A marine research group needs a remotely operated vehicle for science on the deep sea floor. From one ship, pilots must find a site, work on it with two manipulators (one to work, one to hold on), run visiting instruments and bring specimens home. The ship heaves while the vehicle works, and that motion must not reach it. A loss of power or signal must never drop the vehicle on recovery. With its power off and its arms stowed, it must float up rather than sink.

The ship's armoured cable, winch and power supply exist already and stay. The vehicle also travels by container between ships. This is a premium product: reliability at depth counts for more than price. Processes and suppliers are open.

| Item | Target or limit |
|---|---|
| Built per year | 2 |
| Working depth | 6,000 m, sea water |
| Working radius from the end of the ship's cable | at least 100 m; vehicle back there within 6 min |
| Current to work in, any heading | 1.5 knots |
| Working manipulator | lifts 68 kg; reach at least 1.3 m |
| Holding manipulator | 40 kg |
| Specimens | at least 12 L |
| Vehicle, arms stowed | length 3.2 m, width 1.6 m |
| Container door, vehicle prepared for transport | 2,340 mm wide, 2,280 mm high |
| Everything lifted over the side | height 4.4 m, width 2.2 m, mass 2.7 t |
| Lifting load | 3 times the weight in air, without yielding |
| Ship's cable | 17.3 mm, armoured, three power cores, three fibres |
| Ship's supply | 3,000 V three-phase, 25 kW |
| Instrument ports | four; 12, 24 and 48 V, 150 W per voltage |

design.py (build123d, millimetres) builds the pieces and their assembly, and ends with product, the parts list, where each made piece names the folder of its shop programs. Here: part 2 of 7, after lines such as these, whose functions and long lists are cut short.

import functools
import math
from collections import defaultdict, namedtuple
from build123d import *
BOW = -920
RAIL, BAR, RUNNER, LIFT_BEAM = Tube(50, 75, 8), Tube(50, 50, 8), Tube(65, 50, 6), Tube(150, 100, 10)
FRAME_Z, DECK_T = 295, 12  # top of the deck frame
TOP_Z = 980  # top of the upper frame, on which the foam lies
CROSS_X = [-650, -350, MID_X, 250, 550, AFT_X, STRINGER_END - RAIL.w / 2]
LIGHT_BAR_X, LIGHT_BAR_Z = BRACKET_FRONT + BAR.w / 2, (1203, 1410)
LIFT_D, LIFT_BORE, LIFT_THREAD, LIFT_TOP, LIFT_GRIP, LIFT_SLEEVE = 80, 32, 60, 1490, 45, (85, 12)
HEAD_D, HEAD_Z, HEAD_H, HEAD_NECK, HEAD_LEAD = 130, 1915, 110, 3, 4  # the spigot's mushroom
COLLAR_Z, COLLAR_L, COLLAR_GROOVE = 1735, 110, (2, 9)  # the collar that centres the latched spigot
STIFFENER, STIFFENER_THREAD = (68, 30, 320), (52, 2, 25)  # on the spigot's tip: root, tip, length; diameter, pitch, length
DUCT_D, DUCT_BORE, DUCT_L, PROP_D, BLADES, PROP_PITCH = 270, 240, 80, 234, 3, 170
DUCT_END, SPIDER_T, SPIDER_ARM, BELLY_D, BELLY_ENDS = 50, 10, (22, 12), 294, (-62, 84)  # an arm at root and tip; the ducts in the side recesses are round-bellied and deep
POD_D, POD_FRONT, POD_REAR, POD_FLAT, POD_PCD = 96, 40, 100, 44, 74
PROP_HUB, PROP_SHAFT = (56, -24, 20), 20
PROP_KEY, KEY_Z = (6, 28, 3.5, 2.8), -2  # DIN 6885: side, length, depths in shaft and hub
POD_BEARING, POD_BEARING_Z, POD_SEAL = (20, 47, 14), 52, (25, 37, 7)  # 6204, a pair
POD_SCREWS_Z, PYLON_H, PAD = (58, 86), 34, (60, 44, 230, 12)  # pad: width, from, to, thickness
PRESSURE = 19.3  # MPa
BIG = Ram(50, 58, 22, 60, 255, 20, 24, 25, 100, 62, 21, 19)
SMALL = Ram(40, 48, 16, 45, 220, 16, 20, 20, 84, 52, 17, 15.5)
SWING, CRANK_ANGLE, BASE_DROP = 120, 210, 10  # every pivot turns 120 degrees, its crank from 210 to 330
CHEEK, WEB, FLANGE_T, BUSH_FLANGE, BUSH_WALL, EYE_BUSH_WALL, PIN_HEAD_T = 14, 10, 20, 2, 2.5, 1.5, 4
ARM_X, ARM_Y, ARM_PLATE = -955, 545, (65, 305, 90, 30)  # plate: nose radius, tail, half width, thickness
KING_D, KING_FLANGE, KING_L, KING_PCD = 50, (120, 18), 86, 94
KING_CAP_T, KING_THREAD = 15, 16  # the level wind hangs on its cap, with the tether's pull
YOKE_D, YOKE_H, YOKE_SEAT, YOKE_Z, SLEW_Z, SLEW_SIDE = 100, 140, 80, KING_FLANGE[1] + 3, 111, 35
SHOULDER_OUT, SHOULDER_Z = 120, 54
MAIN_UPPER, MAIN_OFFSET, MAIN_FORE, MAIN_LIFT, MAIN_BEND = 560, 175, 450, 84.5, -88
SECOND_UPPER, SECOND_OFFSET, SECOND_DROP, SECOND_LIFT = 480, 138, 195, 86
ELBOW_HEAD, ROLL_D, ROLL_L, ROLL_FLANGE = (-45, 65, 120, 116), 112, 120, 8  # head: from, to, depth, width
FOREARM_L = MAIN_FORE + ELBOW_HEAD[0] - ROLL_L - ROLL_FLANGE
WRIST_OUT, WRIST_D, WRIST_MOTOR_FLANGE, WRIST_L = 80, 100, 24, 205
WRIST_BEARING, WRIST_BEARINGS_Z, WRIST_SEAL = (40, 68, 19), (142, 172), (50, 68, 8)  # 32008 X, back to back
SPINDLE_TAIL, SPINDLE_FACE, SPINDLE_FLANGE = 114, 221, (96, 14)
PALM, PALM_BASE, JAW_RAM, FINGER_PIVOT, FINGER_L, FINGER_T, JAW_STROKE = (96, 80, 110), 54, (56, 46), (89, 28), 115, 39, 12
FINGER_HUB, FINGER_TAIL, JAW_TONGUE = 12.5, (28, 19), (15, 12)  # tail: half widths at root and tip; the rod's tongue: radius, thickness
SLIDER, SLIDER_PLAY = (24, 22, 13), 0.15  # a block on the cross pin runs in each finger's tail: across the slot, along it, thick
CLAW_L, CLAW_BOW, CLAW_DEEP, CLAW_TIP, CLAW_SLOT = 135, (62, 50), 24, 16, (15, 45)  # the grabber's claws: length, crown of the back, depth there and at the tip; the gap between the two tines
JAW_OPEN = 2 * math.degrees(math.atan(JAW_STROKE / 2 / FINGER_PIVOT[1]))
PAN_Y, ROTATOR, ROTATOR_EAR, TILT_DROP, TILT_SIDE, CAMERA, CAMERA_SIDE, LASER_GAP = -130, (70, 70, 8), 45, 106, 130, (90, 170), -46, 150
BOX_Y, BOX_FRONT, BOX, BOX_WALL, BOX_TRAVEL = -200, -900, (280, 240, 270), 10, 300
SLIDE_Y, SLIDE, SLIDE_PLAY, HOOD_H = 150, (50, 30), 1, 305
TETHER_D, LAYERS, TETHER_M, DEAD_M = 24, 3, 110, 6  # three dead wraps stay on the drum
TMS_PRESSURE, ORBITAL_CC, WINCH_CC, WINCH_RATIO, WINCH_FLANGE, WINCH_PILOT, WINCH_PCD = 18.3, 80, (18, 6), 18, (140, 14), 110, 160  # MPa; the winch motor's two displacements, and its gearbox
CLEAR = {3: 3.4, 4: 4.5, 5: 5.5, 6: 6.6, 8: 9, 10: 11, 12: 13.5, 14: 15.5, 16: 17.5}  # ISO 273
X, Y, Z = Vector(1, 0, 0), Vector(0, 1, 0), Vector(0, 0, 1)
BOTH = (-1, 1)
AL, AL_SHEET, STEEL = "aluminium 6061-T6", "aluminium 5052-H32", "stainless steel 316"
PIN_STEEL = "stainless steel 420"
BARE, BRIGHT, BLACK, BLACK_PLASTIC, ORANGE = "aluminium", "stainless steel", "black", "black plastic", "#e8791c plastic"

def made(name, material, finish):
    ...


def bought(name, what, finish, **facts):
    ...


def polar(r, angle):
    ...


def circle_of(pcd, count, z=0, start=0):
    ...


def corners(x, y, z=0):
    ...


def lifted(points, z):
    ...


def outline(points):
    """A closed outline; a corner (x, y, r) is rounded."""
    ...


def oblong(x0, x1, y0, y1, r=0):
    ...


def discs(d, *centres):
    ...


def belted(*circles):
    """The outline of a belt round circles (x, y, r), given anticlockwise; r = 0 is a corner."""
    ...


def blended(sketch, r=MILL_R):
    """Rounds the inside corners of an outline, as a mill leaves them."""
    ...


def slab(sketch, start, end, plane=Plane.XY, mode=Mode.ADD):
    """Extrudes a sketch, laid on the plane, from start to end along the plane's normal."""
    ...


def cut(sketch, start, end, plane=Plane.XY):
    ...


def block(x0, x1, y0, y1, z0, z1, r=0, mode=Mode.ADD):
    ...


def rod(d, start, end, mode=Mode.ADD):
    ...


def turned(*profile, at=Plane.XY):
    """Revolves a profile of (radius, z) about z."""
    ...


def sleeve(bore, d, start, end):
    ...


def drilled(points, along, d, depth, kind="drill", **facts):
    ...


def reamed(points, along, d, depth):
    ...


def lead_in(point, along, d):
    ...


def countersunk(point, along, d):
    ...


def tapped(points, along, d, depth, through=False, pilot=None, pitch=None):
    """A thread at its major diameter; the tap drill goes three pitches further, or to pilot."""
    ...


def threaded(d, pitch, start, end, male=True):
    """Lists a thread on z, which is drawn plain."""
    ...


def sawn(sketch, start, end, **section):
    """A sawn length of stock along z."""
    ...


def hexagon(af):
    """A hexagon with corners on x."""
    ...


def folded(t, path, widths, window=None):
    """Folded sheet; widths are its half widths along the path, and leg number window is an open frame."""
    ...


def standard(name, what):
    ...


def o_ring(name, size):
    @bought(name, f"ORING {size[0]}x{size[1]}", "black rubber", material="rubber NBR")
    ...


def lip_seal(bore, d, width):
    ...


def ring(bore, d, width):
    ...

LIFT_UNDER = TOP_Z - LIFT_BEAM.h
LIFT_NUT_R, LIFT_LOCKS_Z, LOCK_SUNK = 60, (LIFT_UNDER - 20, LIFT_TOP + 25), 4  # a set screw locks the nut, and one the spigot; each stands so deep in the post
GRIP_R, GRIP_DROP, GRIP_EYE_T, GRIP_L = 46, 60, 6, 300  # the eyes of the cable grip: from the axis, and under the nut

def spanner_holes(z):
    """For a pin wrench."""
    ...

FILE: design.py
@made("Lift post", STEEL, BRIGHT)
def make_lift_post():
    r, t, foot, top = LIFT_D / 2, LIFT_THREAD / 2, LIFT_UNDER - LIFT_GRIP, LIFT_TOP + LIFT_GRIP
    with BuildPart() as post:
        turned((LIFT_BORE / 2, foot), (t - 1.5, foot), (t, foot + 1.5), (t, TOP_Z), (r, TOP_Z), (r, LIFT_TOP), (t - 1.5, LIFT_TOP), (t - 1.5, LIFT_TOP + 5), (t, LIFT_TOP + 5), (t, top - 1.5), (t - 1.5, top), (LIFT_BORE / 2, top))
        threaded(LIFT_THREAD, 2, foot, LIFT_UNDER + 8)
        threaded(LIFT_THREAD, 2, top, LIFT_TOP + 5)
        spanner_holes(TOP_Z + 40)
        drilled([(t, 0, z) for z in LIFT_LOCKS_Z], -X, 8.2, LOCK_SUNK, "dimple")  # spotted through nut and spigot when these are tight
    return post.part


@made("Lift nut", STEEL, BRIGHT)
def make_lift_nut():
    r, t, low, relief = LIFT_NUT_R, LIFT_THREAD / 2, LIFT_UNDER - LIFT_GRIP + 5, 4
    with BuildPart() as nut:
        turned((t, low + relief), (t + 1, low + relief), (t + 1, low), (r - 2, low), (r, low + 2), (r, LIFT_UNDER - 1), (r - 1, LIFT_UNDER), (t, LIFT_UNDER))
        threaded(LIFT_THREAD, 2, low + relief, LIFT_UNDER, male=False)
        tapped([(0, s * GRIP_R, low) for s in BOTH], Z, 10, 20)  # for a pin spanner and the cable grip
        tapped([(r, 0, LIFT_LOCKS_Z[0])], -X, 8, r - t + 0.5, through=True)
    return nut.part


@made("Spigot", STEEL, BRIGHT)
def make_spigot():
    r, t, socket, top = LIFT_D / 2, LIFT_THREAD / 2, LIFT_TOP + LIFT_GRIP + 10, HEAD_Z + HEAD_H
    (deep, wide), (mouth, pitch, length) = COLLAR_GROOVE, STIFFENER_THREAD
    groove = [(radius, COLLAR_Z + s * wide / 2) for radius, s in ((r, -1), (r - deep, -1), (r - deep, 1), (r, 1))]
    with BuildPart() as spigot:
        turned((t, LIFT_TOP), (r - 1, LIFT_TOP), (r, LIFT_TOP + 1), *groove, (r, HEAD_Z - HEAD_NECK), (r + HEAD_NECK, HEAD_Z), (HEAD_D / 2 - HEAD_LEAD, HEAD_Z), (HEAD_D / 2, HEAD_Z + HEAD_LEAD), (HEAD_D / 2, HEAD_Z + 20), (STIFFENER[0] / 2, top), (mouth / 2, top), (mouth / 2, top - length - 10), (LIFT_BORE / 2, top - length - 10), (LIFT_BORE / 2, socket), (t, socket))
        threaded(LIFT_THREAD, 2, LIFT_TOP, socket - 5, male=False)
        threaded(mouth, pitch, top, top - length - 5, male=False)
        tapped([(r, 0, LIFT_LOCKS_Z[1])], -X, 8, r - t + 0.5, through=True)
        spanner_holes(socket + 25)
    return spigot.part


@made("Spigot collar", "acetal (POM)", BLACK_PLASTIC)
def make_spigot_collar():
    """It fills the throat that the head has passed."""
    r, bore, end = HEAD_D / 2 + 0.5, LIFT_D / 2 + 0.1, COLLAR_L / 2
    with BuildPart() as collar:
        turned((bore + 1, -end), (r - 5, -end), (r, 8 - end), (r, end - 14), (r - 8, end), (bore + 1, end), (bore, end - 1), (bore, 1 - end))
        for s in BOTH:
            tapped([(s * r, 0, 0)], X * -s, 8, r - bore + 0.5, through=True)
    return collar.part


@bought("Bend stiffener", "polyurethane bend stiffener for 24 mm cable, on a stainless nipple M52 x 2: 250 mm radius at 2.7 kN", "black rubber", grams=800)
def make_bend_stiffener():
    (root, tip, length), (d, pitch, depth), bore = STIFFENER, STIFFENER_THREAD, TETHER_D / 2 + 0.5
    with BuildPart() as stiffener:
        turned((bore, -depth), (d / 2, -depth), (d / 2, 0), (root / 2, 0), (root / 2, 25), (tip / 2, length), (bore, length))
        threaded(d, pitch, 0, -depth)
    return stiffener.part


def woven_grip(length, eye_r, d, t, sides):
    """The eyes lie under z = 0; the sock lies above them, toward the pull, so that the pull draws it tight."""
    start, r = 45, TETHER_D / 2 + 0.5
    with BuildPart() as grip:
        sleeve(2 * r, 2 * r + 5, start, start + length)
        for s in sides:
            root = s * max(eye_r - 1.5 * d, r + 2.5)
            rod(5, (0, root, -t / 2), (0, s * (r + 2.6), start + 2))
            slab(belted((0, s * eye_r, d), (0, root, 4)), -t, 0)
            cut(discs(CLEAR[d], (0, s * eye_r)), -t, 0)
    return grip.part


@bought("Cable grip", "triple-weave stainless cable grip for 24 mm cable, double eye, 20 kN", BRIGHT, material=STEEL, grams=380)
def make_cable_grip():
    return woven_grip(GRIP_L, GRIP_R, 10, GRIP_EYE_T, BOTH)


@made("Grip spacer", STEEL, BRIGHT)
def make_grip_spacer():
    return ring(CLEAR[10], 24, GRIP_DROP)


# ================================================================ thruster

POD_SCREWS = circle_of(POD_PCD, 3, start=30)
POD_SHOULDER = POD_BEARING_Z + 2 * POD_BEARING[2]
SPIDER_Z, SPIDER_WAYS = POD_FRONT - SPIDER_T / 2, [Vector(p).normalized() for p in POD_SCREWS]
SLEEVE_RING, SLEEVE_RING_Z = (17, 1.8), 30
KEY_FLOOR = PROP_SHAFT / 2 - PROP_KEY[2]
PROP_BORE, KEYWAY = PROP_SHAFT + 0.05, (PROP_KEY[0] + 0.06, PROP_SHAFT / 2 + PROP_KEY[3])


def key_plan(tight=0):
    side, length = PROP_KEY[:2]
    return belted(*[(0, KEY_Z + s * (length - side) / 2, (side + tight) / 2) for s in BOTH])


@made("Thruster housing", AL, BLACK)
def make_thruster_housing():
    r, seat, seal = POD_D / 2, POD_BEARING[1] / 2 - 0.01, POD_SEAL[1] / 2
    with BuildPart() as housing:
        turned((seal + 0.5, POD_FRONT), (r - 1, POD_FRONT), (r, POD_FRONT + 1), (r, POD_REAR - 1), (r - 1, POD_REAR), (seat + 1, POD_REAR), (seat, POD_REAR - 1), (seat, POD_BEARING_Z), (16, POD_BEARING_Z), (16, POD_FRONT + POD_SEAL[2]), (seal, POD_FRONT + POD_SEAL[2]), (seal, POD_FRONT + 0.5))
        block(-r, r, POD_FLAT, r, POD_FRONT, POD_REAR, mode=Mode.SUBTRACT)
        tapped(lifted(POD_SCREWS, POD_FRONT), Z, 6, 14)
        tapped(lifted(POD_SCREWS, POD_REAR), -Z, 6, 14)
        tapped([(0, POD_FLAT, z) for z in POD_SCREWS_Z], -Y, 8, 13)
    return housing.part


@bought("Thruster bearing outer", "BEARING 6204", BRIGHT)
def make_thruster_bearing_outer():
    return ring(29, *POD_BEARING[1:])


@bought("Thruster bearing inner", "BEARING 6204", BRIGHT)
def make_thruster_bearing_inner():
    return ring(POD_BEARING[0], 28.6, POD_BEARING[2])


@bought("Thruster seal", "pressure shaft seal 25 x 37 x 7, twin lip, 5 bar", "black rubber", material="rubber NBR", grams=4)
def make_thruster_seal():
    return lip_seal(*POD_SEAL)


@made("Thruster shaft", STEEL, BRIGHT)
def make_thruster_shaft():
    r, nose, end = PROP_SHAFT / 2 + 0.005, PROP_HUB[1] + 1, POD_SHOULDER + 14
    groove = [(radius, SLEEVE_RING_Z + s * 1.2) for radius, s in ((r, -1), (SLEEVE_RING[0] / 2 + 0.1, -1), (SLEEVE_RING[0] / 2 + 0.1, 1), (r, 1))]
    with BuildPart() as shaft:
        turned((0, nose), (r - 1, nose), (r, nose + 1), *groove, (r, POD_SHOULDER), (13.5, POD_SHOULDER), (13.5, end - 0.5), (13, end), (0, end))
        cut(key_plan(), -r - 1, -KEY_FLOOR, Plane.XZ)
        block(-4.05, 4.05, -14, 14, end - 9, end, mode=Mode.SUBTRACT)  # for the motor's tang
        tapped([(0, 0, nose)], Z, 8, 18)
    return shaft.part


@standard("Propeller key", "parallel key DIN 6885 A {0} x {0} x {1}".format(*PROP_KEY))
def make_propeller_key():
    with BuildPart() as key:
        slab(key_plan(0.02), -KEY_FLOOR - PROP_KEY[0], -KEY_FLOOR, Plane.XZ)
    return key.part


@made("Seal sleeve", STEEL, BRIGHT)
def make_seal_sleeve():
    r, bore = POD_SEAL[0] / 2, PROP_SHAFT / 2 + 0.025
    with BuildPart() as part:
        turned((bore, PROP_HUB[2]), (r - 0.5, PROP_HUB[2]), (r, PROP_HUB[2] + 1), (r, POD_BEARING_Z - 1.5), (r - 0.6, POD_BEARING_Z), (bore + 0.5, POD_BEARING_Z), (bore, POD_BEARING_Z - 1.5))
    return part.part


make_sleeve_seal = o_ring("Sleeve seal", SLEEVE_RING)


THRUSTER_MOTOR = "hydraulic piston motor 5 cc, 210 bar, tang drive, with an O-ring on its pilot; its case floods the bearings and has a drain port"
THRUSTER_PORTS, THRUSTER_DRAIN = [(s * 20, 0, POD_REAR + 115) for s in BOTH], (0, 22, POD_REAR + 100)


@bought("Thruster motor", THRUSTER_MOTOR, "black paint", grams=2900)
def make_thruster_motor():
    z, seat = POD_REAR, POD_BEARING[1] / 2 - 0.04
    with BuildPart() as motor:
        turned((19, POD_SHOULDER), (seat, POD_SHOULDER), (seat, z), (POD_FLAT, z), (POD_FLAT, z + 10), (30, z + 10), (30, z + 70), (24, z + 80), (0, z + 80), (0, z + 60), (10.05, z + 60), (10.05, z), (19, z))
        block(-34, 34, -13, 13, z + 68, z + 100, 6)
        for x, y, top in THRUSTER_PORTS:
            slab(Pos(x, y) * hexagon(19), z + 100, top)
        slab(Pos(*THRUSTER_DRAIN[:2]) * hexagon(14), z + 66, THRUSTER_DRAIN[2])
        cut(discs(CLEAR[6], *POD_SCREWS), z, z + 10)
    return motor.part


@bought("Thruster motor shaft", THRUSTER_MOTOR, BRIGHT, grams=170)
def make_thruster_motor_shaft():
    with BuildPart() as shaft:
        rod(20, (0, 0, POD_SHOULDER + 15), (0, 0, POD_REAR + 59.9))
        block(-4, 4, -9, 9, POD_SHOULDER + 5.5, POD_SHOULDER + 15)
    return shaft.part


def nozzle(*profile):
    """Three sunk screws hold it on the arms of the spider."""
    with BuildPart() as duct:
        turned(*profile)
        for way in SPIDER_WAYS:
            mouth = max(corner[0] for corner in profile)
            drilled([way * mouth + Z * SPIDER_Z], -way, CLEAR[5], mouth - DUCT_BORE / 2 + 1)
            countersunk(way * mouth + Z * SPIDER_Z, -way, 5)
    return duct.part


@made("Duct", "HDPE", BLACK_PLASTIC)
def make_duct():
    r, bore, tail = DUCT_D / 2, DUCT_BORE / 2, DUCT_END - DUCT_L
    return nozzle((bore + 2, tail), (bore + 6, tail), (r, DUCT_END - 28, 60), (r, DUCT_END, 5), (bore, DUCT_END, 8), (bore, tail + 16, 80))


@made("Heave duct", "HDPE", "#27344f plastic")
def make_heave_duct():
    r, bore, (tail, end) = BELLY_D / 2, DUCT_BORE / 2, BELLY_ENDS
    middle = (tail + end) / 2
    return nozzle((bore + 2, tail), (bore + 7, tail, 3), (r, middle - 35, 110), (r, middle + 35, 110), (bore + 10, end, 4), (bore, end, 6), (bore, tail + 30, 80))


@made("Duct spider", AL, BLACK)
def make_duct_spider():
    root, tip = (w / 2 for w in SPIDER_ARM)
    with BuildPart() as spider:
        with BuildSketch(Plane.XY.offset(POD_FRONT - SPIDER_T)):
            Circle(POD_D / 2)
            with PolarLocations(0, len(SPIDER_WAYS), start_angle=30):
                Polygon((30, -root), (DUCT_BORE / 2, -tip), (DUCT_BORE / 2, tip), (30, root), align=None)
            Circle(DUCT_BORE / 2 - 0.02, mode=Mode.INTERSECT)
            Circle(POD_SEAL[0] / 2 + 2.5, mode=Mode.SUBTRACT)
        extrude(amount=SPIDER_T)
        drilled(lifted(POD_SCREWS, POD_FRONT), -Z, CLEAR[6], SPIDER_T)
        for way in SPIDER_WAYS:
            tapped([way * DUCT_BORE / 2 + Z * SPIDER_Z], -way, 5, 13)
    return spider.part


@bought("Propeller", f"cast aluminium thruster propeller, {BLADES} blades, {PROP_D} x {PROP_PITCH} pitch, bore {PROP_SHAFT} with keyway, hard anodised", BLACK, material="aluminium A356")
def make_propeller():
    d, nose, back = PROP_HUB
    with BuildPart() as propeller:
        turned((0, nose), (d / 2 - 4, nose), (d / 2, nose + 12, 30), (d / 2, back), (0, back))
        for k in range(BLADES):
            for r, chord, thick in ((d / 2 - 10, 34, 12), (55, 46, 9), (90, 50, 6), (PROP_D / 2 - 2, 38, 3.5)):
                twist = math.degrees(math.atan(PROP_PITCH / (2 * math.pi * r)))
                with BuildSketch(Plane.XZ.rotated((0, 0, 120 * k)).offset(r)):
                    Ellipse(chord / 2, thick / 2, rotation=twist)
            loft()
        cut(discs(PROP_BORE) + oblong(-KEYWAY[0] / 2, KEYWAY[0] / 2, 0, KEYWAY[1]), nose, back)
    return propeller.part


@made("Propeller cap", AL, BLACK)
def make_propeller_cap():
    z = PROP_HUB[1]
    with BuildPart() as cap:
        turned((CLEAR[8] / 2, z), (PROP_HUB[0] / 2 - 4, z), (PROP_HUB[0] / 2 - 4, z - 3), (11, z - 15), (CLEAR[8] / 2, z - 15))
    return cap.part


@made("Thruster pylon", AL, BLACK)
def make_thruster_pylon():
    with BuildPart() as pylon:
        sawn(oblong(-15, 15, -PYLON_H / 2, PYLON_H / 2), PAD[1] + 1, POD_REAR - 1, type="rect", w=30, h=PYLON_H)
        drilled([(0, PYLON_H / 2, z) for z in POD_SCREWS_Z], -Y, CLEAR[8], PYLON_H)
    return pylon.part


# ================================================================ arms
# A link lies along x with its pivots along z; it is open toward -y, where its rams and their cranks lie.


def width_of(ram):
    return ram.gap + 2 * CHEEK


def tongue_of(ram):
    return ram.gap - 2 * BUSH_FLANGE


def crank_pin(ram, angle=CRANK_ANGLE):
    return polar(ram.crank, angle)


def ram_span(ram):
    """Pin to pin, shut and open."""
    return [math.dist((ram.base, -BASE_DROP), crank_pin(ram, angle)) for angle in (CRANK_ANGLE + SWING, CRANK_ANGLE)]


def ram_torques(ram):
    """Rated and peak N m on the rod's side, the weaker: the mean over the swing, less 5% of friction, and with the crank square to the rod."""
    shut, out = ram_span(ram)
    force = PRESSURE * math.pi * (ram.bore**2 - ram.rod**2) / 4
    return round(0.95 * force * (out - shut) / math.radians(SWING) / 1000), round(force * ram.crank / 1000)


def lock_radius(d):
    return d / 2 + 7


def ram_parts(size, ram):
    """Barrel and rod of a bought ram: each has its eye at the origin, the barrel along +x, the rod along -x."""
    shut, out = ram_span(ram)
    eye, start, piston = ram.boss, ram.boss + 6, 18
    end = start + piston + out - shut + 1
    what = f"hydraulic cylinder {ram.bore}/{ram.rod} x {round(out - shut)}, double acting, with position transducer and pilot check valves"
    along = Plane((0, 0, 0), x_dir=Y, z_dir=X)

    @bought(f"{size} ram barrel", what, "black paint", grams=round(ram.barrel**2 * end * 0.0034))
    def make_barrel():
        with BuildPart() as barrel:
            turned((0, eye - 3), (ram.barrel / 2 - 5, eye - 3), (ram.barrel / 2, eye + 2), (ram.barrel / 2, end + 17), (ram.barrel / 2 - 3, end + 20), (ram.rod / 2 + 0.05, end + 20), (ram.rod / 2 + 0.05, end), (ram.bore / 2, end), (ram.bore / 2, start), (0, start), at=along)
            sleeve(ram.pin + 0.1, 2 * eye, 0.5 - ram.gap / 2, ram.gap / 2 - 0.5)
        return barrel.part

    @bought(f"{size} ram rod", what, "chrome", grams=round(ram.rod**2 * shut * 0.0085))
    def make_rod():
        back = start + 0.5 - shut
        with BuildPart() as part:
            turned((0, back), (ram.bore / 2 - 0.05, back), (ram.bore / 2 - 0.05, back + piston), (ram.rod / 2, back + piston), (ram.rod / 2, 4 - eye), (0, 4 - eye), at=along)
            slab(discs(2 * eye), -ram.eye / 2, ram.eye / 2)
            cut(discs(ram.pin + 2 * EYE_BUSH_WALL), -ram.eye, ram.eye)
        return part.part

    return make_barrel, make_rod


def lock_pin(name, d, length, material=PIN_STEEL, finish=BRIGHT):
    """A pin whose head is screwed to the cheek, so that it neither turns nor walks out; its shank ends in a relief."""

    @made(name, material, finish)
    def make_pin():
        r, head = d / 2 - 0.02, lock_radius(d) + 4.5
        with BuildPart() as pin:
            turned((0, -length), (r - 1, -length), (r, 1.5 - length), (r, -2.5), (r - 0.3, -2.5), (r - 0.3, 0), (head, 0), (head, PIN_HEAD_T - 0.5), (head - 0.5, PIN_HEAD_T), (0, PIN_HEAD_T))
            drilled([(lock_radius(d), 0, PIN_HEAD_T)], -Z, CLEAR[5], PIN_HEAD_T)
        return pin.part

    return make_pin


CRANK_SUNK, CRANK_LOCK, CRANK_LOCK_TURN, SLEW_PIN_L = 1.5, 6, -35, 55  # the pin's end and its set screw lie so far under the face of the ear


def grooved_crank_pin(name, d, length):
    """A set screw stands in its groove; the thread in its end draws it."""

    @made(name, PIN_STEEL, BRIGHT)
    def make_pin():
        r, end, near, far = d / 2 - 0.01, -CRANK_SUNK - length, 2.6 - CRANK_LOCK, -2.6 - CRANK_LOCK
        with BuildPart() as pin:
            turned((0, end), (r - 1, end), (r, end + 1.5), (r, far), (d / 2 - 1, far), (d / 2 - 1, near), (r, near), (r, -CRANK_SUNK - 0.4), (r - 0.4, -CRANK_SUNK), (0, -CRANK_SUNK))
            tapped([(0, 0, -CRANK_SUNK)], -Z, 4, 7)
        return pin.part

    return make_pin


BUSH_KIND, BUSH_PRESS = "fibre-wound PTFE composite, 140 MPa, for sea water", 0.06


def flanged_bush(name, bore, d, length, flange, flange_t):
    @bought(name, f"flanged bush {bore} x {d} x {length}, {BUSH_KIND}", "#c9b98a plastic", grams=round(0.0016 * (d**2 - bore**2) * (length + 2 * flange_t)))
    def make_bush():
        r = (d + BUSH_PRESS) / 2
        with BuildPart() as bush:
            turned((bore / 2 + 0.03, -length), (r - 0.4, -length), (r, 0.8 - length), (r, 0), (flange / 2, 0), (flange / 2, flange_t - 1), (flange / 2 - 1, flange_t), (bore / 2 + 0.03, flange_t))
        return bush.part

    return make_bush


def plain_bush(name, bore, d, length):
    @bought(name, f"plain bush {bore} x {d:g} x {length}, {BUSH_KIND}", "#c9b98a plastic", grams=round(0.0016 * (d**2 - bore**2) * length))
    def make_bush():
        return ring(bore + 0.06, d + BUSH_PRESS, length)

    make_bush.length = length
    return make_bush


# At stall a crank pin bends with 350 MPa and bears on its bush with under 80.
RAMS = {ram: (*ram_parts(size, ram), plain_bush(f"{size} eye bush", ram.pin, ram.pin + 2 * EYE_BUSH_WALL, ram.eye)) for size, ram in (("Big", BIG), ("Small", SMALL))}
PIVOT_PINS = {ram: lock_pin(f"{size} pivot pin", ram.pivot, width_of(ram)) for size, ram in (("Big", BIG), ("Small", SMALL))}
RAM_PINS = {ram: lock_pin(f"{size} ram pin", ram.pin, width_of(ram)) for size, ram in (("Big", BIG), ("Small", SMALL))}
CRANK_PINS = {ram: grooved_crank_pin(f"{size} crank pin", ram.pin, tongue_of(ram) - 2 * CRANK_SUNK) for size, ram in (("Big", BIG), ("Small", SMALL))}
make_slew_crank_pin = grooved_crank_pin("Slew crank pin", SMALL.pin, SLEW_PIN_L)
BUSHES = {ram: flanged_bush(f"{size} pivot bush", ram.pivot, ram.pivot + 5, 12, ram.pivot + 14, BUSH_FLANGE - 0.1) for size, ram in (("Big", BIG), ("Small", SMALL))}
KING_BUSH = (KING_D + 8, KING_D + 15)
make_king_bush = flanged_bush("Slew bush", KING_D, KING_BUSH[0], 25, KING_BUSH[1], 2.9)


def pin_seat(x, y, top, d, width, lock):
    """A reamed seat through both cheeks, and the thread for the pin's lock screw at angle lock."""
    reamed([(x, y, top)], -Z, d, width)
    lead_in((x, y, top), -Z, d)
    tapped([Vector(x, y, top) + polar(lock_radius(d), lock)], -Z, 5, CHEEK, through=True)


def channel(ram, length, closed=False):
    """The cheeks and back of a link; closed puts a flange at x = 0."""
    d, w, gap = ram.depth / 2, width_of(ram) / 2, ram.gap / 2
    clear = d + 12
    slab(oblong(0, length, -d, d) + discs(2 * d, (length, 0)) if closed else belted((0, 0, d), (length, 0, d)), -w, w)
    cut(oblong(FLANGE_T if closed else -2 * d, length + 2 * d, -gap, gap, 10.5), WEB - d, d, Plane.XZ)
    for end in [length] if closed else [0, length]:
        cut(oblong(end - clear, end + clear, -gap, gap, 10.5), -d, d, Plane.XZ)


def panels(ram, *spans):
    for x0, x1 in spans:
        for s in BOTH:
            cut(oblong(x0, x1, 16 - ram.depth / 2, ram.depth / 2 - 16, 12), s * width_of(ram) / 2, s * (width_of(ram) / 2 - 4))


def upper_arm(ram, length):
    top = width_of(ram) / 2
    with BuildPart() as link:
        channel(ram, length)
        panels(ram, (45, ram.base - 32), (length - ram.base + 32, length - 45))
        for x, lock in ((0, 0), (length, 180)):
            pin_seat(x, 0, top, ram.pivot, 2 * top, lock)
        pin_seat(ram.base, -BASE_DROP, top, ram.pin, 2 * top, 90)
        pin_seat(length - ram.base, -BASE_DROP, top, ram.pin, 2 * top, 90)
    return link.part

def crank_seat(top, along, crank, d, lug, depth):
    """The seat of a crank pin, and the thread for its set screw, which comes in from the rim of the lug."""
    out = Vector(crank).normalized().rotate(Axis((0, 0, 0), along), CRANK_LOCK_TURN)
    reamed([top], -along, d, depth)
    lead_in(top, -along, d)
    tapped([top - along * CRANK_LOCK + out * (lug + 1)], -out, 5, lug - d / 2 + 1.6, through=True)


def ears(ram, crank, along=Z, at=(0, 0, 0)):
    """Bores the two ears of a tongue for their bushes and the crank pin."""
    top = Vector(at) + along * tongue_of(ram) / 2
    reamed([top], -along, ram.pivot + 2 * BUSH_WALL, tongue_of(ram))
    for s in BOTH:
        lead_in(Vector(at) + along * s * tongue_of(ram) / 2, along * -s, ram.pivot + 2 * BUSH_WALL)
    crank_seat(top + crank, along, crank, ram.pin, ram.lug, tongue_of(ram))


def hub_of(ram):
    return ram.depth / 2 - 12


def lug_of(ram, angle=CRANK_ANGLE):
    return (*crank_pin(ram, angle), ram.lug)


@made("Main upper arm", AL, BLACK)
def make_main_upper_arm():
    return upper_arm(BIG, MAIN_UPPER)


@made("Second upper arm", AL, BLACK)
def make_second_upper_arm():
    return upper_arm(SMALL, SECOND_UPPER)


ANCHOR_AT = (SMALL.base, -SLEW_SIDE)
ANCHOR_FOOT, ANCHOR_BOLTS = (66, 40, 20), (52, 26)
ANCHOR_TOP = YOKE_Z + SLEW_Z + width_of(SMALL) / 2
SLEW_CRANK, SLEW_LUG = (0, -SMALL.crank), 18
SLEW_DOWEL, KING_DOWELS, ANCHOR_DOWELS = (12, 24), [(0, s * 16, 0) for s in BOTH], [(s * ANCHOR_BOLTS[0], 0, 0) for s in BOTH]  # they take the thrust of the slew ram
PLATE_DOWELS = KING_DOWELS + [tuple(Vector(ANCHOR_AT) + p) for p in ANCHOR_DOWELS]
KING_SCREWS = circle_of(KING_PCD, 8)


@made("Slew plate", AL, BARE)
def make_slew_plate():
    nose, tail, half, t = ARM_PLATE
    with BuildPart() as plate:
        slab(belted((0, 0, nose), (70, 20 - half, 20), (tail - 10, 10 - half, 10), (tail - 10, half - 10, 10), (70, half - 20, 20)), -t, 0)
        tapped(KING_SCREWS, -Z, 10, 20)
        tapped([Vector(ANCHOR_AT) + p for p in corners(*ANCHOR_BOLTS)], -Z, 12, 18)
        reamed(PLATE_DOWELS, -Z, SLEW_DOWEL[0], SLEW_DOWEL[1] / 2 + 2)
    return plate.part


@made("Kingpin", PIN_STEEL, BRIGHT)
def make_kingpin():
    """It is quenched and tempered to yield at 600 MPa or more, and can still be reamed."""
    r, (flange, t), top = KING_D / 2 - 0.02, KING_FLANGE, KING_FLANGE[1] + KING_L
    with BuildPart() as pin:
        turned((0, 0), (flange / 2 - 1, 0), (flange / 2, 1), (flange / 2, t - 1), (flange / 2 - 1, t), (r, t), (r, top - 2), (r - 1, top), (0, top))
        drilled(lifted(KING_SCREWS, t), -Z, 17.5, 10.5, "counterbore")
        drilled(lifted(KING_SCREWS, t), -Z, CLEAR[10], t)
        tapped([(0, 0, top)], -Z, KING_THREAD, 26)
        reamed(KING_DOWELS, Z, SLEW_DOWEL[0], SLEW_DOWEL[1] / 2 + 2)
    return pin.part


@made("Kingpin cap", STEEL, BRIGHT)
def make_kingpin_cap():
    return ring(CLEAR[KING_THREAD], KING_BUSH[1] - 1, KING_CAP_T)


@made("Slew anchor", AL, BLACK)
def make_slew_anchor():
    x, y, t = ANCHOR_FOOT
    axis = YOKE_Z + SLEW_Z
    with BuildPart() as anchor:
        block(-x, x, -y, y, 0, t, 12)
        block(-26, 38, -y, y, t, ANCHOR_TOP)
        cut(oblong(-50, 20, axis - SMALL.gap / 2, axis + SMALL.gap / 2), -y, y, Plane.XZ)
        drilled(corners(*ANCHOR_BOLTS, t), -Z, CLEAR[12], t)
        reamed(ANCHOR_DOWELS, Z, SLEW_DOWEL[0], t)
        pin_seat(0, 0, ANCHOR_TOP, SMALL.pin, width_of(SMALL) + 4, 180)
    return anchor.part


def slew_boss(arm, height):
    """The boss that turns on the kingpin, with the root of its arm, and the fork of the slew crank above it."""
    plan, slot = belted((0, 0, YOKE_D / 2), (*SLEW_CRANK, SLEW_LUG)), SMALL.eye / 2 + 1
    slab(plan, 0, YOKE_H)
    slab(blended(plan + arm), 0, height)
    cut(discs(2 * YOKE_D) - oblong(-YOKE_D, 8, -6, YOKE_D), SLEW_Z - slot, SLEW_Z + slot)


def slew_bores():
    drilled([(0, 0, YOKE_H)], -Z, KING_BUSH[1] + 1, YOKE_H - YOKE_SEAT, "pocket")
    drilled([(0, 0, 0)], Z, KING_BUSH[0], YOKE_SEAT, "bore")
    lead_in((0, 0, 0), Z, KING_BUSH[0])
    crank_seat(Vector(*SLEW_CRANK, YOKE_H), Z, SLEW_CRANK, SMALL.pin, SLEW_LUG, 60)


def yoke(ram, lift):
    half, slot, hub = tongue_of(ram) / 2, ram.eye / 2 + 1, hub_of(ram)
    x, z, r = lug_of(ram, CRANK_ANGLE + lift)
    with BuildPart() as part:
        slew_boss(oblong(-54, 0, -half, half), SHOULDER_Z + hub)
        slab(blended(belted((-SHOULDER_OUT, SHOULDER_Z, hub), (-SHOULDER_OUT - x, SHOULDER_Z + z, r), (-70, 0, 0), (-20, 0, 0), (-20, SHOULDER_Z + hub, 0))), -half, half, Plane.XZ)
        block(-2 * SHOULDER_OUT, hub - SHOULDER_OUT, -slot, slot, -YOKE_H, YOKE_H, mode=Mode.SUBTRACT)
        ears(ram, (-x, 0, z), Y, (-SHOULDER_OUT, 0, SHOULDER_Z))
        slew_bores()
    return part.part


@made("Main yoke", AL, BLACK)
def make_main_yoke():
    return yoke(BIG, MAIN_LIFT)


@made("Second yoke", AL, BLACK)
def make_second_yoke():
    return yoke(SMALL, SECOND_LIFT)


ROLL_SCREWS = [(ELBOW_HEAD[0], -MAIN_OFFSET + y, z) for y, z, _ in corners(28, 28)]
LID_SCREWS = [(ELBOW_HEAD[1], -MAIN_OFFSET + y, z) for y, z in ((0, -51), (0, 51), (-53, 0))]
FOREARM_SCREWS = [(0, y, z) for y, z, _ in corners(21, 8)]
HOSE_WAY, ROLL_DOWEL = 22, (8, 33, 12)  # two dowels on each face of the roll actuator take its torque: diameter, radius, height


def elbow_plan(inset=0):
    depth, width = ELBOW_HEAD[2] / 2 - inset, ELBOW_HEAD[3] / 2 - inset
    return outline([(-MAIN_OFFSET - depth, -width, 26 - inset), (depth - MAIN_OFFSET, -width), (depth - MAIN_OFFSET, width), (-MAIN_OFFSET - depth, width, 26 - inset)])


@made("Main elbow", AL, BLACK)
def make_main_elbow():
    low, high, depth, _ = ELBOW_HEAD
    half, slot, root = tongue_of(BIG) / 2, BIG.eye / 2 + 1, depth / 2 - MAIN_OFFSET
    with BuildPart() as elbow:
        slab(elbow_plan(), low, high, Plane.YZ)
        slab(blended(belted((0, 0, hub_of(BIG)), lug_of(BIG), (low, root, 0), (high, root, 0)) + oblong(low, high, root - 10, root)), -half, half)
        block(-depth, depth, -56, depth, -slot, slot, mode=Mode.SUBTRACT)
        cut(oblong(-MAIN_OFFSET - 46, 46 - MAIN_OFFSET, -44, 44, 12), low + FLANGE_T, high, Plane.YZ)
        block(14, high, -MAIN_OFFSET, 0, -slot, slot, mode=Mode.SUBTRACT)  # hose way
        drilled([(low + FLANGE_T, -MAIN_OFFSET, 0)], -X, HOSE_WAY + 2, FLANGE_T)
        drilled([Vector(p) + X * FLANGE_T for p in ROLL_SCREWS], -X, CLEAR[10], FLANGE_T)
        reamed([(low, -MAIN_OFFSET, s * ROLL_DOWEL[1]) for s in BOTH], X, ROLL_DOWEL[0], FLANGE_T)
        tapped(LID_SCREWS, -X, 5, 10)
        ears(BIG, crank_pin(BIG))
    return elbow.part


@made("Elbow cover", AL_SHEET, BLACK)
def make_elbow_cover():
    with BuildPart() as cover:
        slab(elbow_plan(0.5), 0, 3)
        cut(discs(CLEAR[5], *[p[1:] for p in LID_SCREWS]), 0, 3)
    return cover.part


ROLL_UNIT = "hydraulic rotary actuator 270 degrees, 400 N m, hollow shaft, dowelled faces, with bearings, seals and position sensor"


@bought("Roll actuator", ROLL_UNIT, BLACK, grams=3300)
def make_roll_actuator():
    r = ROLL_D / 2
    with BuildPart() as case:
        turned((HOSE_WAY / 2 + 1, 0), (r, 0), (r, 14), (r - 2, 16), (r - 2, ROLL_L - 26), (r, ROLL_L - 24), (r, ROLL_L - 4), (r - 4, ROLL_L), (30.05, ROLL_L), (30.05, 30), (HOSE_WAY / 2 + 1, 30))
        slab(discs(ROLL_DOWEL[0] - 0.02, *circle_of(2 * ROLL_DOWEL[1], 2, start=90)), -ROLL_DOWEL[2], 0)
        tapped(corners(28, 28), Z, 10, 18)
    return case.part


@bought("Roll actuator shaft", ROLL_UNIT, BLACK, grams=1300)
def make_roll_actuator_shaft():
    face = ROLL_L + ROLL_FLANGE
    with BuildPart() as shaft:
        turned((HOSE_WAY / 2 + 1, 30.1), (30, 30.1), (30, ROLL_L + 0.1), (46, ROLL_L + 0.1), (46, face), (HOSE_WAY / 2 + 1, face))
        slab(discs(ROLL_DOWEL[0] - 0.02, *circle_of(2 * ROLL_DOWEL[1], 2)), face, face + ROLL_DOWEL[2])
        tapped([(y, z, face) for _, y, z in FOREARM_SCREWS], -Z, 8, 18)
    return shaft.part


@made("Forearm", AL, BLACK)
def make_forearm():
    top = width_of(SMALL) / 2
    with BuildPart() as link:
        channel(SMALL, FOREARM_L, closed=True)
        panels(SMALL, (FOREARM_L - SMALL.base + 30, FOREARM_L - 42))
        drilled(FOREARM_SCREWS, X, CLEAR[8], FLANGE_T)
        drilled([(0, 0, 0)], X, HOSE_WAY + 2, FLANGE_T)
        reamed([(0, s * ROLL_DOWEL[1], 0) for s in BOTH], X, ROLL_DOWEL[0], ROLL_DOWEL[2] + 2)
        pin_seat(FOREARM_L, 0, top, SMALL.pivot, 2 * top, 180)
        pin_seat(FOREARM_L - SMALL.base, -BASE_DROP, top, SMALL.pin, 2 * top, 90)
    return link.part


WRIST_SCREWS = corners(18, 38)


def knuckle(profile, lug, face, side, fork):
    """A forked tongue that ends in the flange for a wrist drive; the flange lies at x = face and y = side."""
    half, slot, s = tongue_of(SMALL) / 2, SMALL.eye / 2 + 1, math.copysign(1, face)
    slab(profile, -half, half)
    slab(discs(WRIST_D, (side, 0)), face - s * FLANGE_T, face, Plane.YZ)
    cut(fork, -slot, slot)
    drilled([(face, side + y, z) for y, z, _ in WRIST_SCREWS], X * -s, CLEAR[8], FLANGE_T)
    ears(SMALL, lug[:2])


@made("Wrist knuckle", AL, BLACK)
def make_wrist_knuckle():
    lug, root, fork = lug_of(SMALL, CRANK_ANGLE - MAIN_BEND), WRIST_OUT - FLANGE_T, 42
    with BuildPart() as part:
        knuckle(blended(belted((0, 0, hub_of(SMALL)), lug, (root, -31, 0), (root, 30, 0)) + oblong(root, WRIST_OUT, -43, 43), 5.5), lug, WRIST_OUT, 0, oblong(-80, fork, -80, 80))
    return part.part


@made("Second elbow", AL, BLACK)
def make_second_elbow():
    root, near, far = FLANGE_T - SECOND_DROP, 42 - SECOND_OFFSET, -42 - SECOND_OFFSET
    profile = blended(belted((0, 0, hub_of(SMALL)), lug_of(SMALL), (-68, near, 0), (-60, far + 30, 30), (12, -95, 18)) + oblong(root, -60, far, near))
    with BuildPart() as part:
        knuckle(profile, lug_of(SMALL), -SECOND_DROP, -SECOND_OFFSET, oblong(-80, 80, -42, 80))
    return part.part


# The wrist drive: z runs from the flange of the knuckle toward the fingers. The capstan has the same drive, in a flanged housing.
WRIST_MOTOR = f"hydraulic orbital motor {ORBITAL_CC} cc, 205 N m, with an O-ring on its pilot, a case drain port, a position sensor, and a rotary gland for the jaw"
MOTOR_END, WRIST_PORT_R, WRIST_PORT_PITCH = 110, 59, 20
# Six elbows on the rim of its flange point to the rear: drain, the motor's two ports, the jaw's two, and the sensor's plug.
WRIST_PORTS = [(*polar(WRIST_PORT_R, WRIST_PORT_PITCH * (k - 2.5)), 0) for k in range(6)]


@bought("Wrist motor", WRIST_MOTOR, BLACK, grams=2800)
def make_wrist_motor():
    r, t = WRIST_D / 2, WRIST_MOTOR_FLANGE
    with BuildPart() as motor:
        turned((0, 0), (r, 0), (r, t), (34.95, t), (34.95, t + 10), (34, t + 10), (34, MOTOR_END), (15.05, MOTOR_END), (15.05, 40), (0, 40))
        for x, y, _ in WRIST_PORTS:
            rod(12, (0.8 * x, 0.8 * y, t / 2 + 2), (1.1 * x, 1.1 * y, t / 2 + 2))
            rod(10, (x, y, 6), (x, y, t / 2 + 2))
            slab(Pos(x, y) * Rot(0, 0, math.degrees(math.atan2(y, x)) + 30) * hexagon(14), 0, 6)
        cut(discs(CLEAR[8], *WRIST_SCREWS), 0, t)
    return motor.part


@bought("Wrist motor shaft", WRIST_MOTOR, BRIGHT, grams=460)
def make_wrist_motor_shaft():
    with BuildPart() as shaft:
        rod(30, (0, 0, 40.1), (0, 0, SPINDLE_TAIL - 1))
        block(-6, 6, -13, 13, SPINDLE_TAIL - 1, SPINDLE_TAIL + 11)
    return shaft.part


def drive_housing(*waist):
    """waist: the corners of its outside, between the motor's end and the nose."""
    r, seat, back = WRIST_D / 2, WRIST_BEARING[1] / 2 - 0.01, WRIST_MOTOR_FLANGE
    rear, front = WRIST_BEARINGS_Z[0] + WRIST_BEARING[2], WRIST_BEARINGS_Z[1]
    with BuildPart() as housing:
        turned((35.5, back), (r, back), *waist, (r - 4, WRIST_L - 1), (r - 5, WRIST_L), (seat + 0.7, WRIST_L), (seat, WRIST_L - 1), (seat, front), (seat - 3, front), (seat - 3, rear), (seat, rear), (seat, WRIST_BEARINGS_Z[0] - 3), (35, WRIST_BEARINGS_Z[0] - 6), (35, back + 0.5))
        tapped(lifted(WRIST_SCREWS, back), Z, 8, 20)
    return housing.part


@made("Wrist housing", AL, BLACK)
def make_wrist_housing():
    r = WRIST_D / 2
    return drive_housing((r, WRIST_L - 50), (r - 4, WRIST_L - 38))


@bought("Wrist bearing outer", "tapered roller bearing 32008 X, 40 x 68 x 19", BRIGHT, grams=90)
def make_wrist_bearing_outer():
    return ring(58.2, *WRIST_BEARING[1:])


@bought("Wrist bearing inner", "tapered roller bearing 32008 X, 40 x 68 x 19", BRIGHT, grams=180)
def make_wrist_bearing_inner():
    return ring(WRIST_BEARING[0], 58, WRIST_BEARING[2])


@bought("Wrist seal", "pressure shaft seal 50 x 68 x 8, twin lip, 5 bar", "black rubber", material="rubber NBR", grams=12)
def make_wrist_seal():
    return lip_seal(*WRIST_SEAL)


@bought("Spindle nut", "precision lock nut KMD 8, M40 x 1.5, locked by three axial screws", BRIGHT, material=STEEL, grams=150)
def make_spindle_nut():
    """Its socket and the key for its screws both come down the housing's bore."""
    width = 15
    with BuildPart() as nut:
        turned((20, -width), (29, -width), (29, -2.5), (25, 0), (20, 0))
        with PolarLocations(29, 4, 45):
            Box(5, 6, 3 * width, mode=Mode.SUBTRACT)
        for x, y, _ in circle_of(49, 3):
            cut(Pos(x, y) * hexagon(2.5), -width, 2 - width)
        threaded(40, 1.5, -width, 0, male=False)
    return nut.part


CONES_APART = WRIST_BEARINGS_Z[1] - WRIST_BEARINGS_Z[0] - WRIST_BEARING[2]


@made("Bearing spacer", STEEL, BRIGHT)
def make_bearing_spacer():
    """It is ground to the length that preloads the pair, and the nut is torqued against it."""
    return ring(WRIST_BEARING[0] + 0.2, 50, CONES_APART)


PALM_SCREWS, OIL_WAY, SPINDLE_MOUTH, MOUTH_DEPTH = corners(37, 9), 8, 20, 12  # two oil tubes run through the spindle to the jaw


@made("Wrist spindle", PIN_STEEL, BRIGHT)
def make_wrist_spindle():
    r, (flange, t), shoulder = WRIST_BEARING[0] / 2, SPINDLE_FLANGE, WRIST_BEARINGS_Z[1] + WRIST_BEARING[2]
    way, mouth = OIL_WAY / 2, SPINDLE_MOUTH / 2
    with BuildPart() as spindle:
        turned((way, SPINDLE_TAIL), (r - 1.2, SPINDLE_TAIL), (r, SPINDLE_TAIL + 1.2), (r, WRIST_BEARINGS_Z[0] + 2), (r + 0.005, WRIST_BEARINGS_Z[0] + 3), (r + 0.005, shoulder), (24.4, shoulder), (25, shoulder + 2), (25, SPINDLE_FACE - t), (flange / 2, SPINDLE_FACE - t), (flange / 2, SPINDLE_FACE - 1), (flange / 2 - 1, SPINDLE_FACE), (mouth, SPINDLE_FACE), (mouth, SPINDLE_TAIL + 30), (way, SPINDLE_TAIL + 30))
        threaded(2 * r, 1.5, SPINDLE_TAIL, WRIST_BEARINGS_Z[0] + 2)
        block(-6.05, 6.05, -r, r, SPINDLE_TAIL, SPINDLE_TAIL + 12, mode=Mode.SUBTRACT)  # for the motor's tang
        tapped(lifted(PALM_SCREWS, SPINDLE_FACE), -Z, 8, t, through=True)
    return spindle.part


@bought("Spindle plug", f"sealing plug {SPINDLE_MOUTH} x {MOUTH_DEPTH} with O-ring", BRIGHT, grams=28)
def make_spindle_plug():
    with BuildPart() as plug:
        rod(SPINDLE_MOUTH + 0.04, (0, 0, -MOUTH_DEPTH), (0, 0, 0))
    return plug.part


@made("Palm", AL, BLACK)
def make_palm():
    x, y, (pivot, out) = PALM[0] / 2, PALM[1] / 2, FINGER_PIVOT
    with BuildPart() as palm:
        block(-x, x, -y, y, 0, PALM[2], 11)
        block(-x, x, -FINGER_T / 2 - 0.2, FINGER_T / 2 + 0.2, PALM_BASE, PALM[2], mode=Mode.SUBTRACT)
        drilled([(0, 0, 0)], Z, JAW_RAM[0] + 0.2, JAW_RAM[1], "pocket")
        drilled([(0, 0, 0)], Z, JAW_RAM[0] - 8, PALM_BASE, "pocket")  # the rod comes through with its pin and blocks
        drilled(lifted(PALM_SCREWS, PALM_BASE), -Z, 14, 8, "counterbore")
        drilled(lifted(PALM_SCREWS, PALM_BASE), -Z, CLEAR[8], PALM_BASE)
        reamed([(s * out, y, pivot) for s in BOTH], -Y, SMALL.pin, 2 * y)
        for s in BOTH:
            tapped([(s * out, s * y, pivot - lock_radius(SMALL.pin))], Y * -s, 5, y - FINGER_T / 2, through=True)
    return palm.part


JAW_UNIT = f"compact hydraulic cylinder 48/20 x {JAW_STROKE}, double acting, with both ports in an O-ring spigot"
JAW_SHUT = FINGER_PIVOT[0] - JAW_STROKE / 2


@bought("Jaw ram barrel", JAW_UNIT, BRIGHT, grams=380)
def make_jaw_ram_barrel():
    r, h = JAW_RAM[0] / 2, JAW_RAM[1]
    with BuildPart() as barrel:
        turned((0, -MOUTH_DEPTH), (SPINDLE_MOUTH / 2 - 0.03, -MOUTH_DEPTH), (SPINDLE_MOUTH / 2 - 0.03, 0), (r, 0), (r, h), (10.05, h), (10.05, 21 + JAW_STROKE), (24, 21 + JAW_STROKE), (24, 8), (0, 8))
    return barrel.part


@bought("Jaw ram rod", JAW_UNIT, "chrome", grams=290)
def make_jaw_ram_rod():
    r, half = JAW_TONGUE[0], JAW_TONGUE[1] / 2
    with BuildPart() as part:
        turned((0, 8.5), (23.95, 8.5), (23.95, 20.5), (10, 20.5), (10, 52), (0, 52))
        slab(belted((-8, 51, 0), (8, 51, 0), (0, JAW_SHUT, r)), -half, half, Plane.XZ)
        cut(discs(SMALL.pin, (0, JAW_SHUT)), -half, half, Plane.XZ)
    return part.part


@made("Cross pin", PIN_STEEL, BRIGHT)
def make_cross_pin():
    """It is pressed into the rod's tongue; at full grip it bends with 240 MPa."""
    r, end = SMALL.pin / 2 + 0.015, FINGER_T / 2
    with BuildPart() as pin:
        turned((0, -end), (r - 0.7, -end), (r, 0.7 - end), (r, end - 0.7), (r - 0.7, end), (0, end))
    return pin.part


@made("Slider block", "phosphor bronze", "bronze")
def make_slider_block():
    """It spreads half the ram's force over the flank of a finger's slot, at 70 MPa."""
    across, along, t = SLIDER
    with BuildPart() as slider:
        block(-across / 2, across / 2, -along / 2, along / 2, 0, t, 3)
        reamed([(0, 0, t)], -Z, SMALL.pin + 0.1, t)
    return slider.part


FINGER_BORE, FINGER_BUSH_L, TAIL_Z = SMALL.pin + 2, 35, FINGER_T / 2 - SLIDER[2]
make_finger_bush = plain_bush("Finger bush", SMALL.pin, FINGER_BORE, FINGER_BUSH_L)
SLOT_ROOT, SLOT_HALF = SLIDER[1] / 2 + 1 - FINGER_PIVOT[1], (SLIDER[0] + SLIDER_PLAY) / 2


def jaw(back, blade):
    """A finger's body on its hub, and the forked tail that the jaw ram works."""
    half, (root, tip) = FINGER_T / 2, FINGER_TAIL
    end, tail = -FINGER_PIVOT[1] - SLIDER[1] / 2, Plane.XY.rotated((0, 0, -JAW_OPEN / 2))
    fork = belted((0, 0, FINGER_HUB), (13 - root, -12, 13), (2 - tip, end + 2, 2), (tip - 2, end + 2, 2), (root + 6, 0, 0))
    slab(blade, -half, half)
    slab(blended(back + tail * fork, 3.5), TAIL_Z, half)
    cut(oblong(-SLOT_HALF, SLOT_HALF, 2 * end, SLOT_ROOT, 3.5), TAIL_Z, half, tail)
    reamed([(0, 0, half)], -Z, FINGER_BORE, FINGER_T)


@made("Finger", PIN_STEEL, "blackened steel")
def make_finger():
    out = FINGER_PIVOT[1]
    back = belted((0, 0, FINGER_HUB), (28, -12, 0), (40, -11, 0), (60, 0, 10))
    with BuildPart() as finger:
        jaw(back, back + outline([(40, -11), (52, -10, 12), (76, 0.1 - out), (FINGER_L, 0.1 - out), (FINGER_L, 14 - out, 5), (60, 10)]))
    return finger.part


@made("Claw", PIN_STEEL, "blackened steel")
def make_claw():
    """Shut, the pair rings a pipe of 85 mm."""
    grip, (x, y), (gap, deep) = 0.1 - FINGER_PIVOT[1], CLAW_BOW, CLAW_SLOT
    heel, throat, shoulder = (36, -FINGER_HUB), (42, 6), polar(FINGER_HUB, 160)
    with BuildSketch() as blade:
        with BuildLine():
            ThreePointArc(shoulder, polar(FINGER_HUB, 215), (0, -FINGER_HUB))
            Polyline((0, -FINGER_HUB), heel, throat)
            inside = TangentArc(throat, (x + 8, y - CLAW_DEEP), tangent=Vector(throat) - heel)
            TangentArc(inside @ 1, (CLAW_L - CLAW_TIP, grip), tangent=inside % 1)
            Line((CLAW_L - CLAW_TIP, grip), (CLAW_L, grip))
            ThreePointArc((CLAW_L, grip), (x, y), shoulder)
        make_face()
    with BuildPart() as claw:
        jaw(belted((0, 0, FINGER_HUB), (*heel, 0), (*throat, 0)), blade.sketch)
        block(CLAW_L - deep, CLAW_L + gap, grip, y, -gap / 2, gap / 2, mode=Mode.SUBTRACT)
    return claw.part


# ================================================================ lamps, cameras and sonar: each looks along -x, and all but the sonar hang from a tapped foot at their origin


def lens_body(d, length, drop, hood, foot=24):
    along = Plane((0, 0, -drop), x_dir=Y, z_dir=-X)
    r, end = d / 2, length / 2
    turned((0, -end - 22), (8, -end - 22), (8, -end), (r - 8, -end), (r - 3, 6 - end), (r - 3, end - hood), (r, end - hood), (r, end - 2), (r - 2, end), (r - 7, end), (r - 8, end - 4), (0, end - 4), at=along)
    block(-foot / 2, foot / 2, -12, 12, r - 10 - drop, 0, 4)


def clamp_band(r, drop):
    """The band round a body of radius r, with its pinch lug, and the foot that it hangs by."""
    rod(2 * r + 8, (-11, 0, -drop), (11, 0, -drop))
    block(-8, 8, -6, 6, -drop - r - 12, -drop)
    block(-10, 10, -12, 12, -drop, 0, 4)


def lamp_body(d, length, drop):
    """A flared head with a scalloped bezel and a domed port, cooling fins behind the band, and a tapered back with the plug."""
    along, r, end, waist = Plane((0, 0, -drop), x_dir=Y, z_dir=-X), d / 2, length / 2, round(0.3 * d)
    fins = [(radius, z + rise) for z in range(14 - round(end), -16, 8) for radius, rise in ((waist, 0), (r - 8, 0), (r - 8, 3), (waist, 3))]
    with BuildPart() as lamp:
        turned((0, -end - 22), (8, -end - 22), (8, -end), (waist - 8, -end), (waist, 9 - end), *fins, (waist, 14), (r - 3, end - 18), (r, end - 18), (r, end), (r - 7, end), (r - 7, end - 9), (r / 3, end - 2, r), (0, end - 2), at=along)
        cut(discs(12, *circle_of(d + 6, 6)), end - 18, end, along)
        clamp_band(waist, drop)
        tapped([(0, 0, 0)], -Z, 8, 18)
    return lamp.part


LAMP, SPOT, PILOT, LASER = (92, 110, 62), (66, 90, 46), (60, 130, 46), (26, 100, 22)  # diameter, length, axis under the foot


@bought("Lamp", "subsea LED lamp 24 V 70 W, 6000 m, dimming", "black paint", grams=900)
def make_lamp():
    return lamp_body(*LAMP)


@bought("Spot lamp", "subsea LED spot lamp 24 V 25 W, 6000 m, switched and dimmed over RS-485", "black paint", grams=450)
def make_spot_lamp():
    return lamp_body(*SPOT)


@bought("Pilot camera", "subsea colour camera 24 V 4 W, 6000 m", "black paint", grams=700)
def make_pilot_camera():
    """A dome port in a guard ring, a slim barrel in its band, and a rounded end cap with the plug."""
    r, end, drop = PILOT[0] / 2, PILOT[1] / 2, PILOT[2]
    with BuildPart() as camera:
        turned((0, -end - 22), (8, -end - 22), (8, -end), (r - 4, -end, 10), (r - 4, 22 - end), (r - 8, 22 - end), (r - 8, end - 44), (r, end - 34), (r, end - 8), (r - 4, end - 8), (r - 4, end - 16), (r - 9, end - 16), (r - 9, end + 4, 19), (0, end + 4), at=Plane((0, 0, -drop), x_dir=Y, z_dir=-X))
        clamp_band(r - 8, drop)
        tapped([(0, 0, 0)], -Z, 8, 18)
    return camera.part


@bought("Laser", "subsea scaling laser, red, 5 mW, 12 V", "black paint", grams=110)
def make_laser():
    with BuildPart() as laser:
        lens_body(*LASER, 14)
        tapped([(0, 0, 0)], -Z, 6, 12)
    return laser.part


CAMERA_DROP = CAMERA[0] / 2 + 3


@bought("HD camera", "subsea HD zoom camera 24 V 12 W, 6000 m", "black paint", grams=2600)
def make_hd_camera():
    with BuildPart() as camera:
        lens_body(*CAMERA, CAMERA_DROP, 36, 60)
        tapped([(s * 20, 0, 0) for s in BOTH], -Z, 6, 12)
    return camera.part


SONAR_D = 100


@bought("Sonar", "scanning sonar 675 kHz 24 V 10 W, 6000 m", "#161c2c paint", grams=3200)
def make_sonar():
    r, (low, high) = SONAR_D / 2, LIGHT_BAR_Z
    with BuildPart() as sonar:
        turned((0, low - 25), (9, low - 25), (9, low), (r - 6, low, 10), (r - 6, low + 26), (r - 12, low + 30), (r - 12, high - 104), (r - 3, high - 100), (r - 3, high - 82), (r - 9, high - 82), (r - 9, high - 74), (r, high - 66), (r, high + 12, 24), (0, high + 12), at=Plane((-r - 12, 0, 0)))
        block(-30, 0, -16, 16, low - 12, high + 12, 3)
        tapped([(0, 0, z) for z in LIGHT_BAR_Z], -X, 8, 18)
    return sonar.part


ROTATOR_UNIT = "oil-filled rotary actuator 24 V 1 A, 20 N m, worm geared, with its own reversing drive and position feedback on RS-485"
ROTATOR_FACE = ROTATOR[1] + ROTATOR[2]
ROTATOR_SCREWS = [(s * 18, 0, 0) for s in BOTH]


@bought("Rotator case", ROTATOR_UNIT, BLACK, grams=800)
def make_rotator_case():
    d, h, _ = ROTATOR
    with BuildPart() as case:
        slab(belted((0, -ROTATOR_EAR, 11), (0, ROTATOR_EAR, 11)), 0, 8)
        turned((0, 0), (d / 2, 0), (d / 2, h - 3), (d / 2 - 3, h), (15.05, h), (15.05, 30), (0, 30))
        rod(14, (d / 2 - 4, 0, 22), (d / 2 + 14, 0, 22))
        cut(discs(CLEAR[6], *[(0, s * ROTATOR_EAR) for s in BOTH]), 0, 8)
    return case.part


@bought("Rotator output", ROTATOR_UNIT, BRIGHT, grams=330)
def make_rotator_output():
    with BuildPart() as output:
        turned((0, 30.1), (15, 30.1), (15, ROTATOR[1] + 0.1), (28, ROTATOR[1] + 0.1), (28, ROTATOR_FACE), (0, ROTATOR_FACE))
        tapped(lifted(ROTATOR_SCREWS, ROTATOR_FACE), -Z, 6, ROTATOR[2] - 0.1, through=True)
    return output.part


HEAD_T = 6


@made("Tilt bracket", AL_SHEET, BLACK)
def make_tilt_bracket():
    with BuildPart() as bracket:
        folded(HEAD_T, [(-34, -HEAD_T), (TILT_SIDE, -HEAD_T), (TILT_SIDE, -TILT_DROP - 60)], [38, 38, 38])
        drilled(ROTATOR_SCREWS, -Z, CLEAR[6], HEAD_T)
        tapped([(0, TILT_SIDE, s * ROTATOR_EAR - TILT_DROP) for s in BOTH], Y, 6, HEAD_T, through=True)
    return bracket.part


CRADLE_SIDE = TILT_SIDE - ROTATOR_FACE
LASERS_Y = [CAMERA_SIDE + s * LASER_GAP / 2 for s in BOTH]


@made("Camera cradle", AL_SHEET, BLACK)
def make_camera_cradle():
    under = -CAMERA_DROP - HEAD_T
    with BuildPart() as cradle:
        folded(HEAD_T, [(LASERS_Y[0] - 16, under), (CRADLE_SIDE, under), (CRADLE_SIDE, 28)], [32, 32, 32])
        drilled([(x, CRADLE_SIDE, 0) for x, _, _ in ROTATOR_SCREWS], -Y, CLEAR[6], HEAD_T)
        drilled([(s * 20, CAMERA_SIDE, under) for s in BOTH] + [(0, y, under) for y in LASERS_Y], Z, CLEAR[6], HEAD_T)
    return cradle.part


# ================================================================ specimen box: HDPE, fillet welded with hot air; it slides out from under a fixed hood. Origin: the middle of its front edge, on the deck

TRAY_Z, TRAY_HALF, BOX_TAIL = 10, SLIDE_Y - 14, 250
SLIDE_SCREWS_X = [BOW + RAIL.w / 2 - BOX_FRONT, CROSS_X[0] - BOX_FRONT, CROSS_X[1] - BOX_FRONT]
HOOD_X = sum(SLIDE_SCREWS_X[:2]) / 2
BOX_RAM_Z, BOX_RAM_FOOT, BOX_RAM_FRONT = 70, CROSS_X[1] - BOX_FRONT, BOX[0] + 50


@made("Box floor", "HDPE", BLACK_PLASTIC)
def make_box_floor():
    with BuildPart() as floor:
        block(0, BOX[0] + BOX_TAIL, -TRAY_HALF, TRAY_HALF, 0, BOX_WALL, 6)
        drilled([(BOX[0] / 2 + x, y, BOX_WALL) for x, y, _ in corners(70, 60)], -Z, 10, BOX_WALL)  # drains
    return floor.part


@made("Box side", "HDPE", BLACK_PLASTIC)
def make_box_side():
    with BuildPart() as side:
        sawn(oblong(-BOX_WALL / 2, BOX_WALL / 2, -BOX[2] / 2, BOX[2] / 2), BOX_WALL, BOX[0] - BOX_WALL, type="rect", w=BOX_WALL, h=BOX[2])
    return side.part


BOX_EYE = BOX_RAM_Z - TRAY_Z - BOX_WALL - BOX[2] / 2


def box_end(holes):
    with BuildPart() as end:
        sawn(oblong(-BOX_WALL / 2, BOX_WALL / 2, -BOX[2] / 2, BOX[2] / 2), -BOX[1] / 2, BOX[1] / 2, type="rect", w=BOX_WALL, h=BOX[2])
        if holes:
            drilled(holes, -X, CLEAR[10], BOX_WALL)
    return end.part


@made("Box front", "HDPE", BLACK_PLASTIC)
def make_box_front():
    return box_end([])


@made("Box back", "HDPE", BLACK_PLASTIC)
def make_box_back():
    return box_end([(BOX_WALL / 2, BOX_EYE, 0)])


@made("Box slide", "acetal (POM)", BLACK_PLASTIC)
def make_box_slide():
    w, h, groove = SLIDE[0] / 2, SLIDE[1], SLIDE_Y - TRAY_HALF - SLIDE_PLAY
    with BuildPart() as slide:
        block(-15, SLIDE_SCREWS_X[-1] + 20, -w, w, 0, h)
        for s in BOTH:
            block(-15, SLIDE_SCREWS_X[-1] + 20, s * groove, s * w, TRAY_Z, TRAY_Z + BOX_WALL + SLIDE_PLAY, mode=Mode.SUBTRACT)
        drilled([(x, 0, h) for x in SLIDE_SCREWS_X], -Z, CLEAR[8], h)
    return slide.part


@made("Slide spacer", "acetal (POM)", BLACK_PLASTIC)
def make_slide_spacer():
    return ring(CLEAR[8], 36, DECK_T)


@made("Hood half", AL_SHEET, BLACK)
def make_hood_half():
    side, foot, z, half = BOX[1] / 2 + 8, SLIDE_Y + 18, SLIDE[1], BOX[0] / 2 + 8
    with BuildPart() as hood:
        folded(2, [(-foot, z), (-side, z), (-side, HOOD_H - 12), (0, HOOD_H - 12)], [half] * 4)
        drilled([(x - HOOD_X, -SLIDE_Y, z) for x in SLIDE_SCREWS_X[:2]], Z, CLEAR[8], 2)
    return hood.part


BOX_RAM = f"hydraulic cylinder 25/16 x {BOX_TRAVEL}, double acting, foot mounted, with a 15 bar reducing valve"


@bought("Box ram barrel", BOX_RAM, "black paint", grams=1500)
def make_box_ram_barrel():
    x, end = BOX_RAM_FRONT, BOX_RAM_FRONT + BOX_TRAVEL + 56
    with BuildPart() as barrel:
        block(BOX_RAM_FOOT - 15, BOX_RAM_FOOT + 15, -65, 65, 0, 10)
        block(BOX_RAM_FOOT - 15, BOX_RAM_FOOT + 15, -14, 14, 10, BOX_RAM_Z - 14)
        turned((8.05, x), (18, x), (18, end), (0, end), (0, end - 15), (12.5, end - 15), (12.5, x + 20), (8.05, x + 20), at=Plane((0, 0, BOX_RAM_Z), x_dir=Y, z_dir=X))
        cut(discs(CLEAR[8], *[(BOX_RAM_FOOT, s * 50) for s in BOTH]), 0, 10)
    return barrel.part
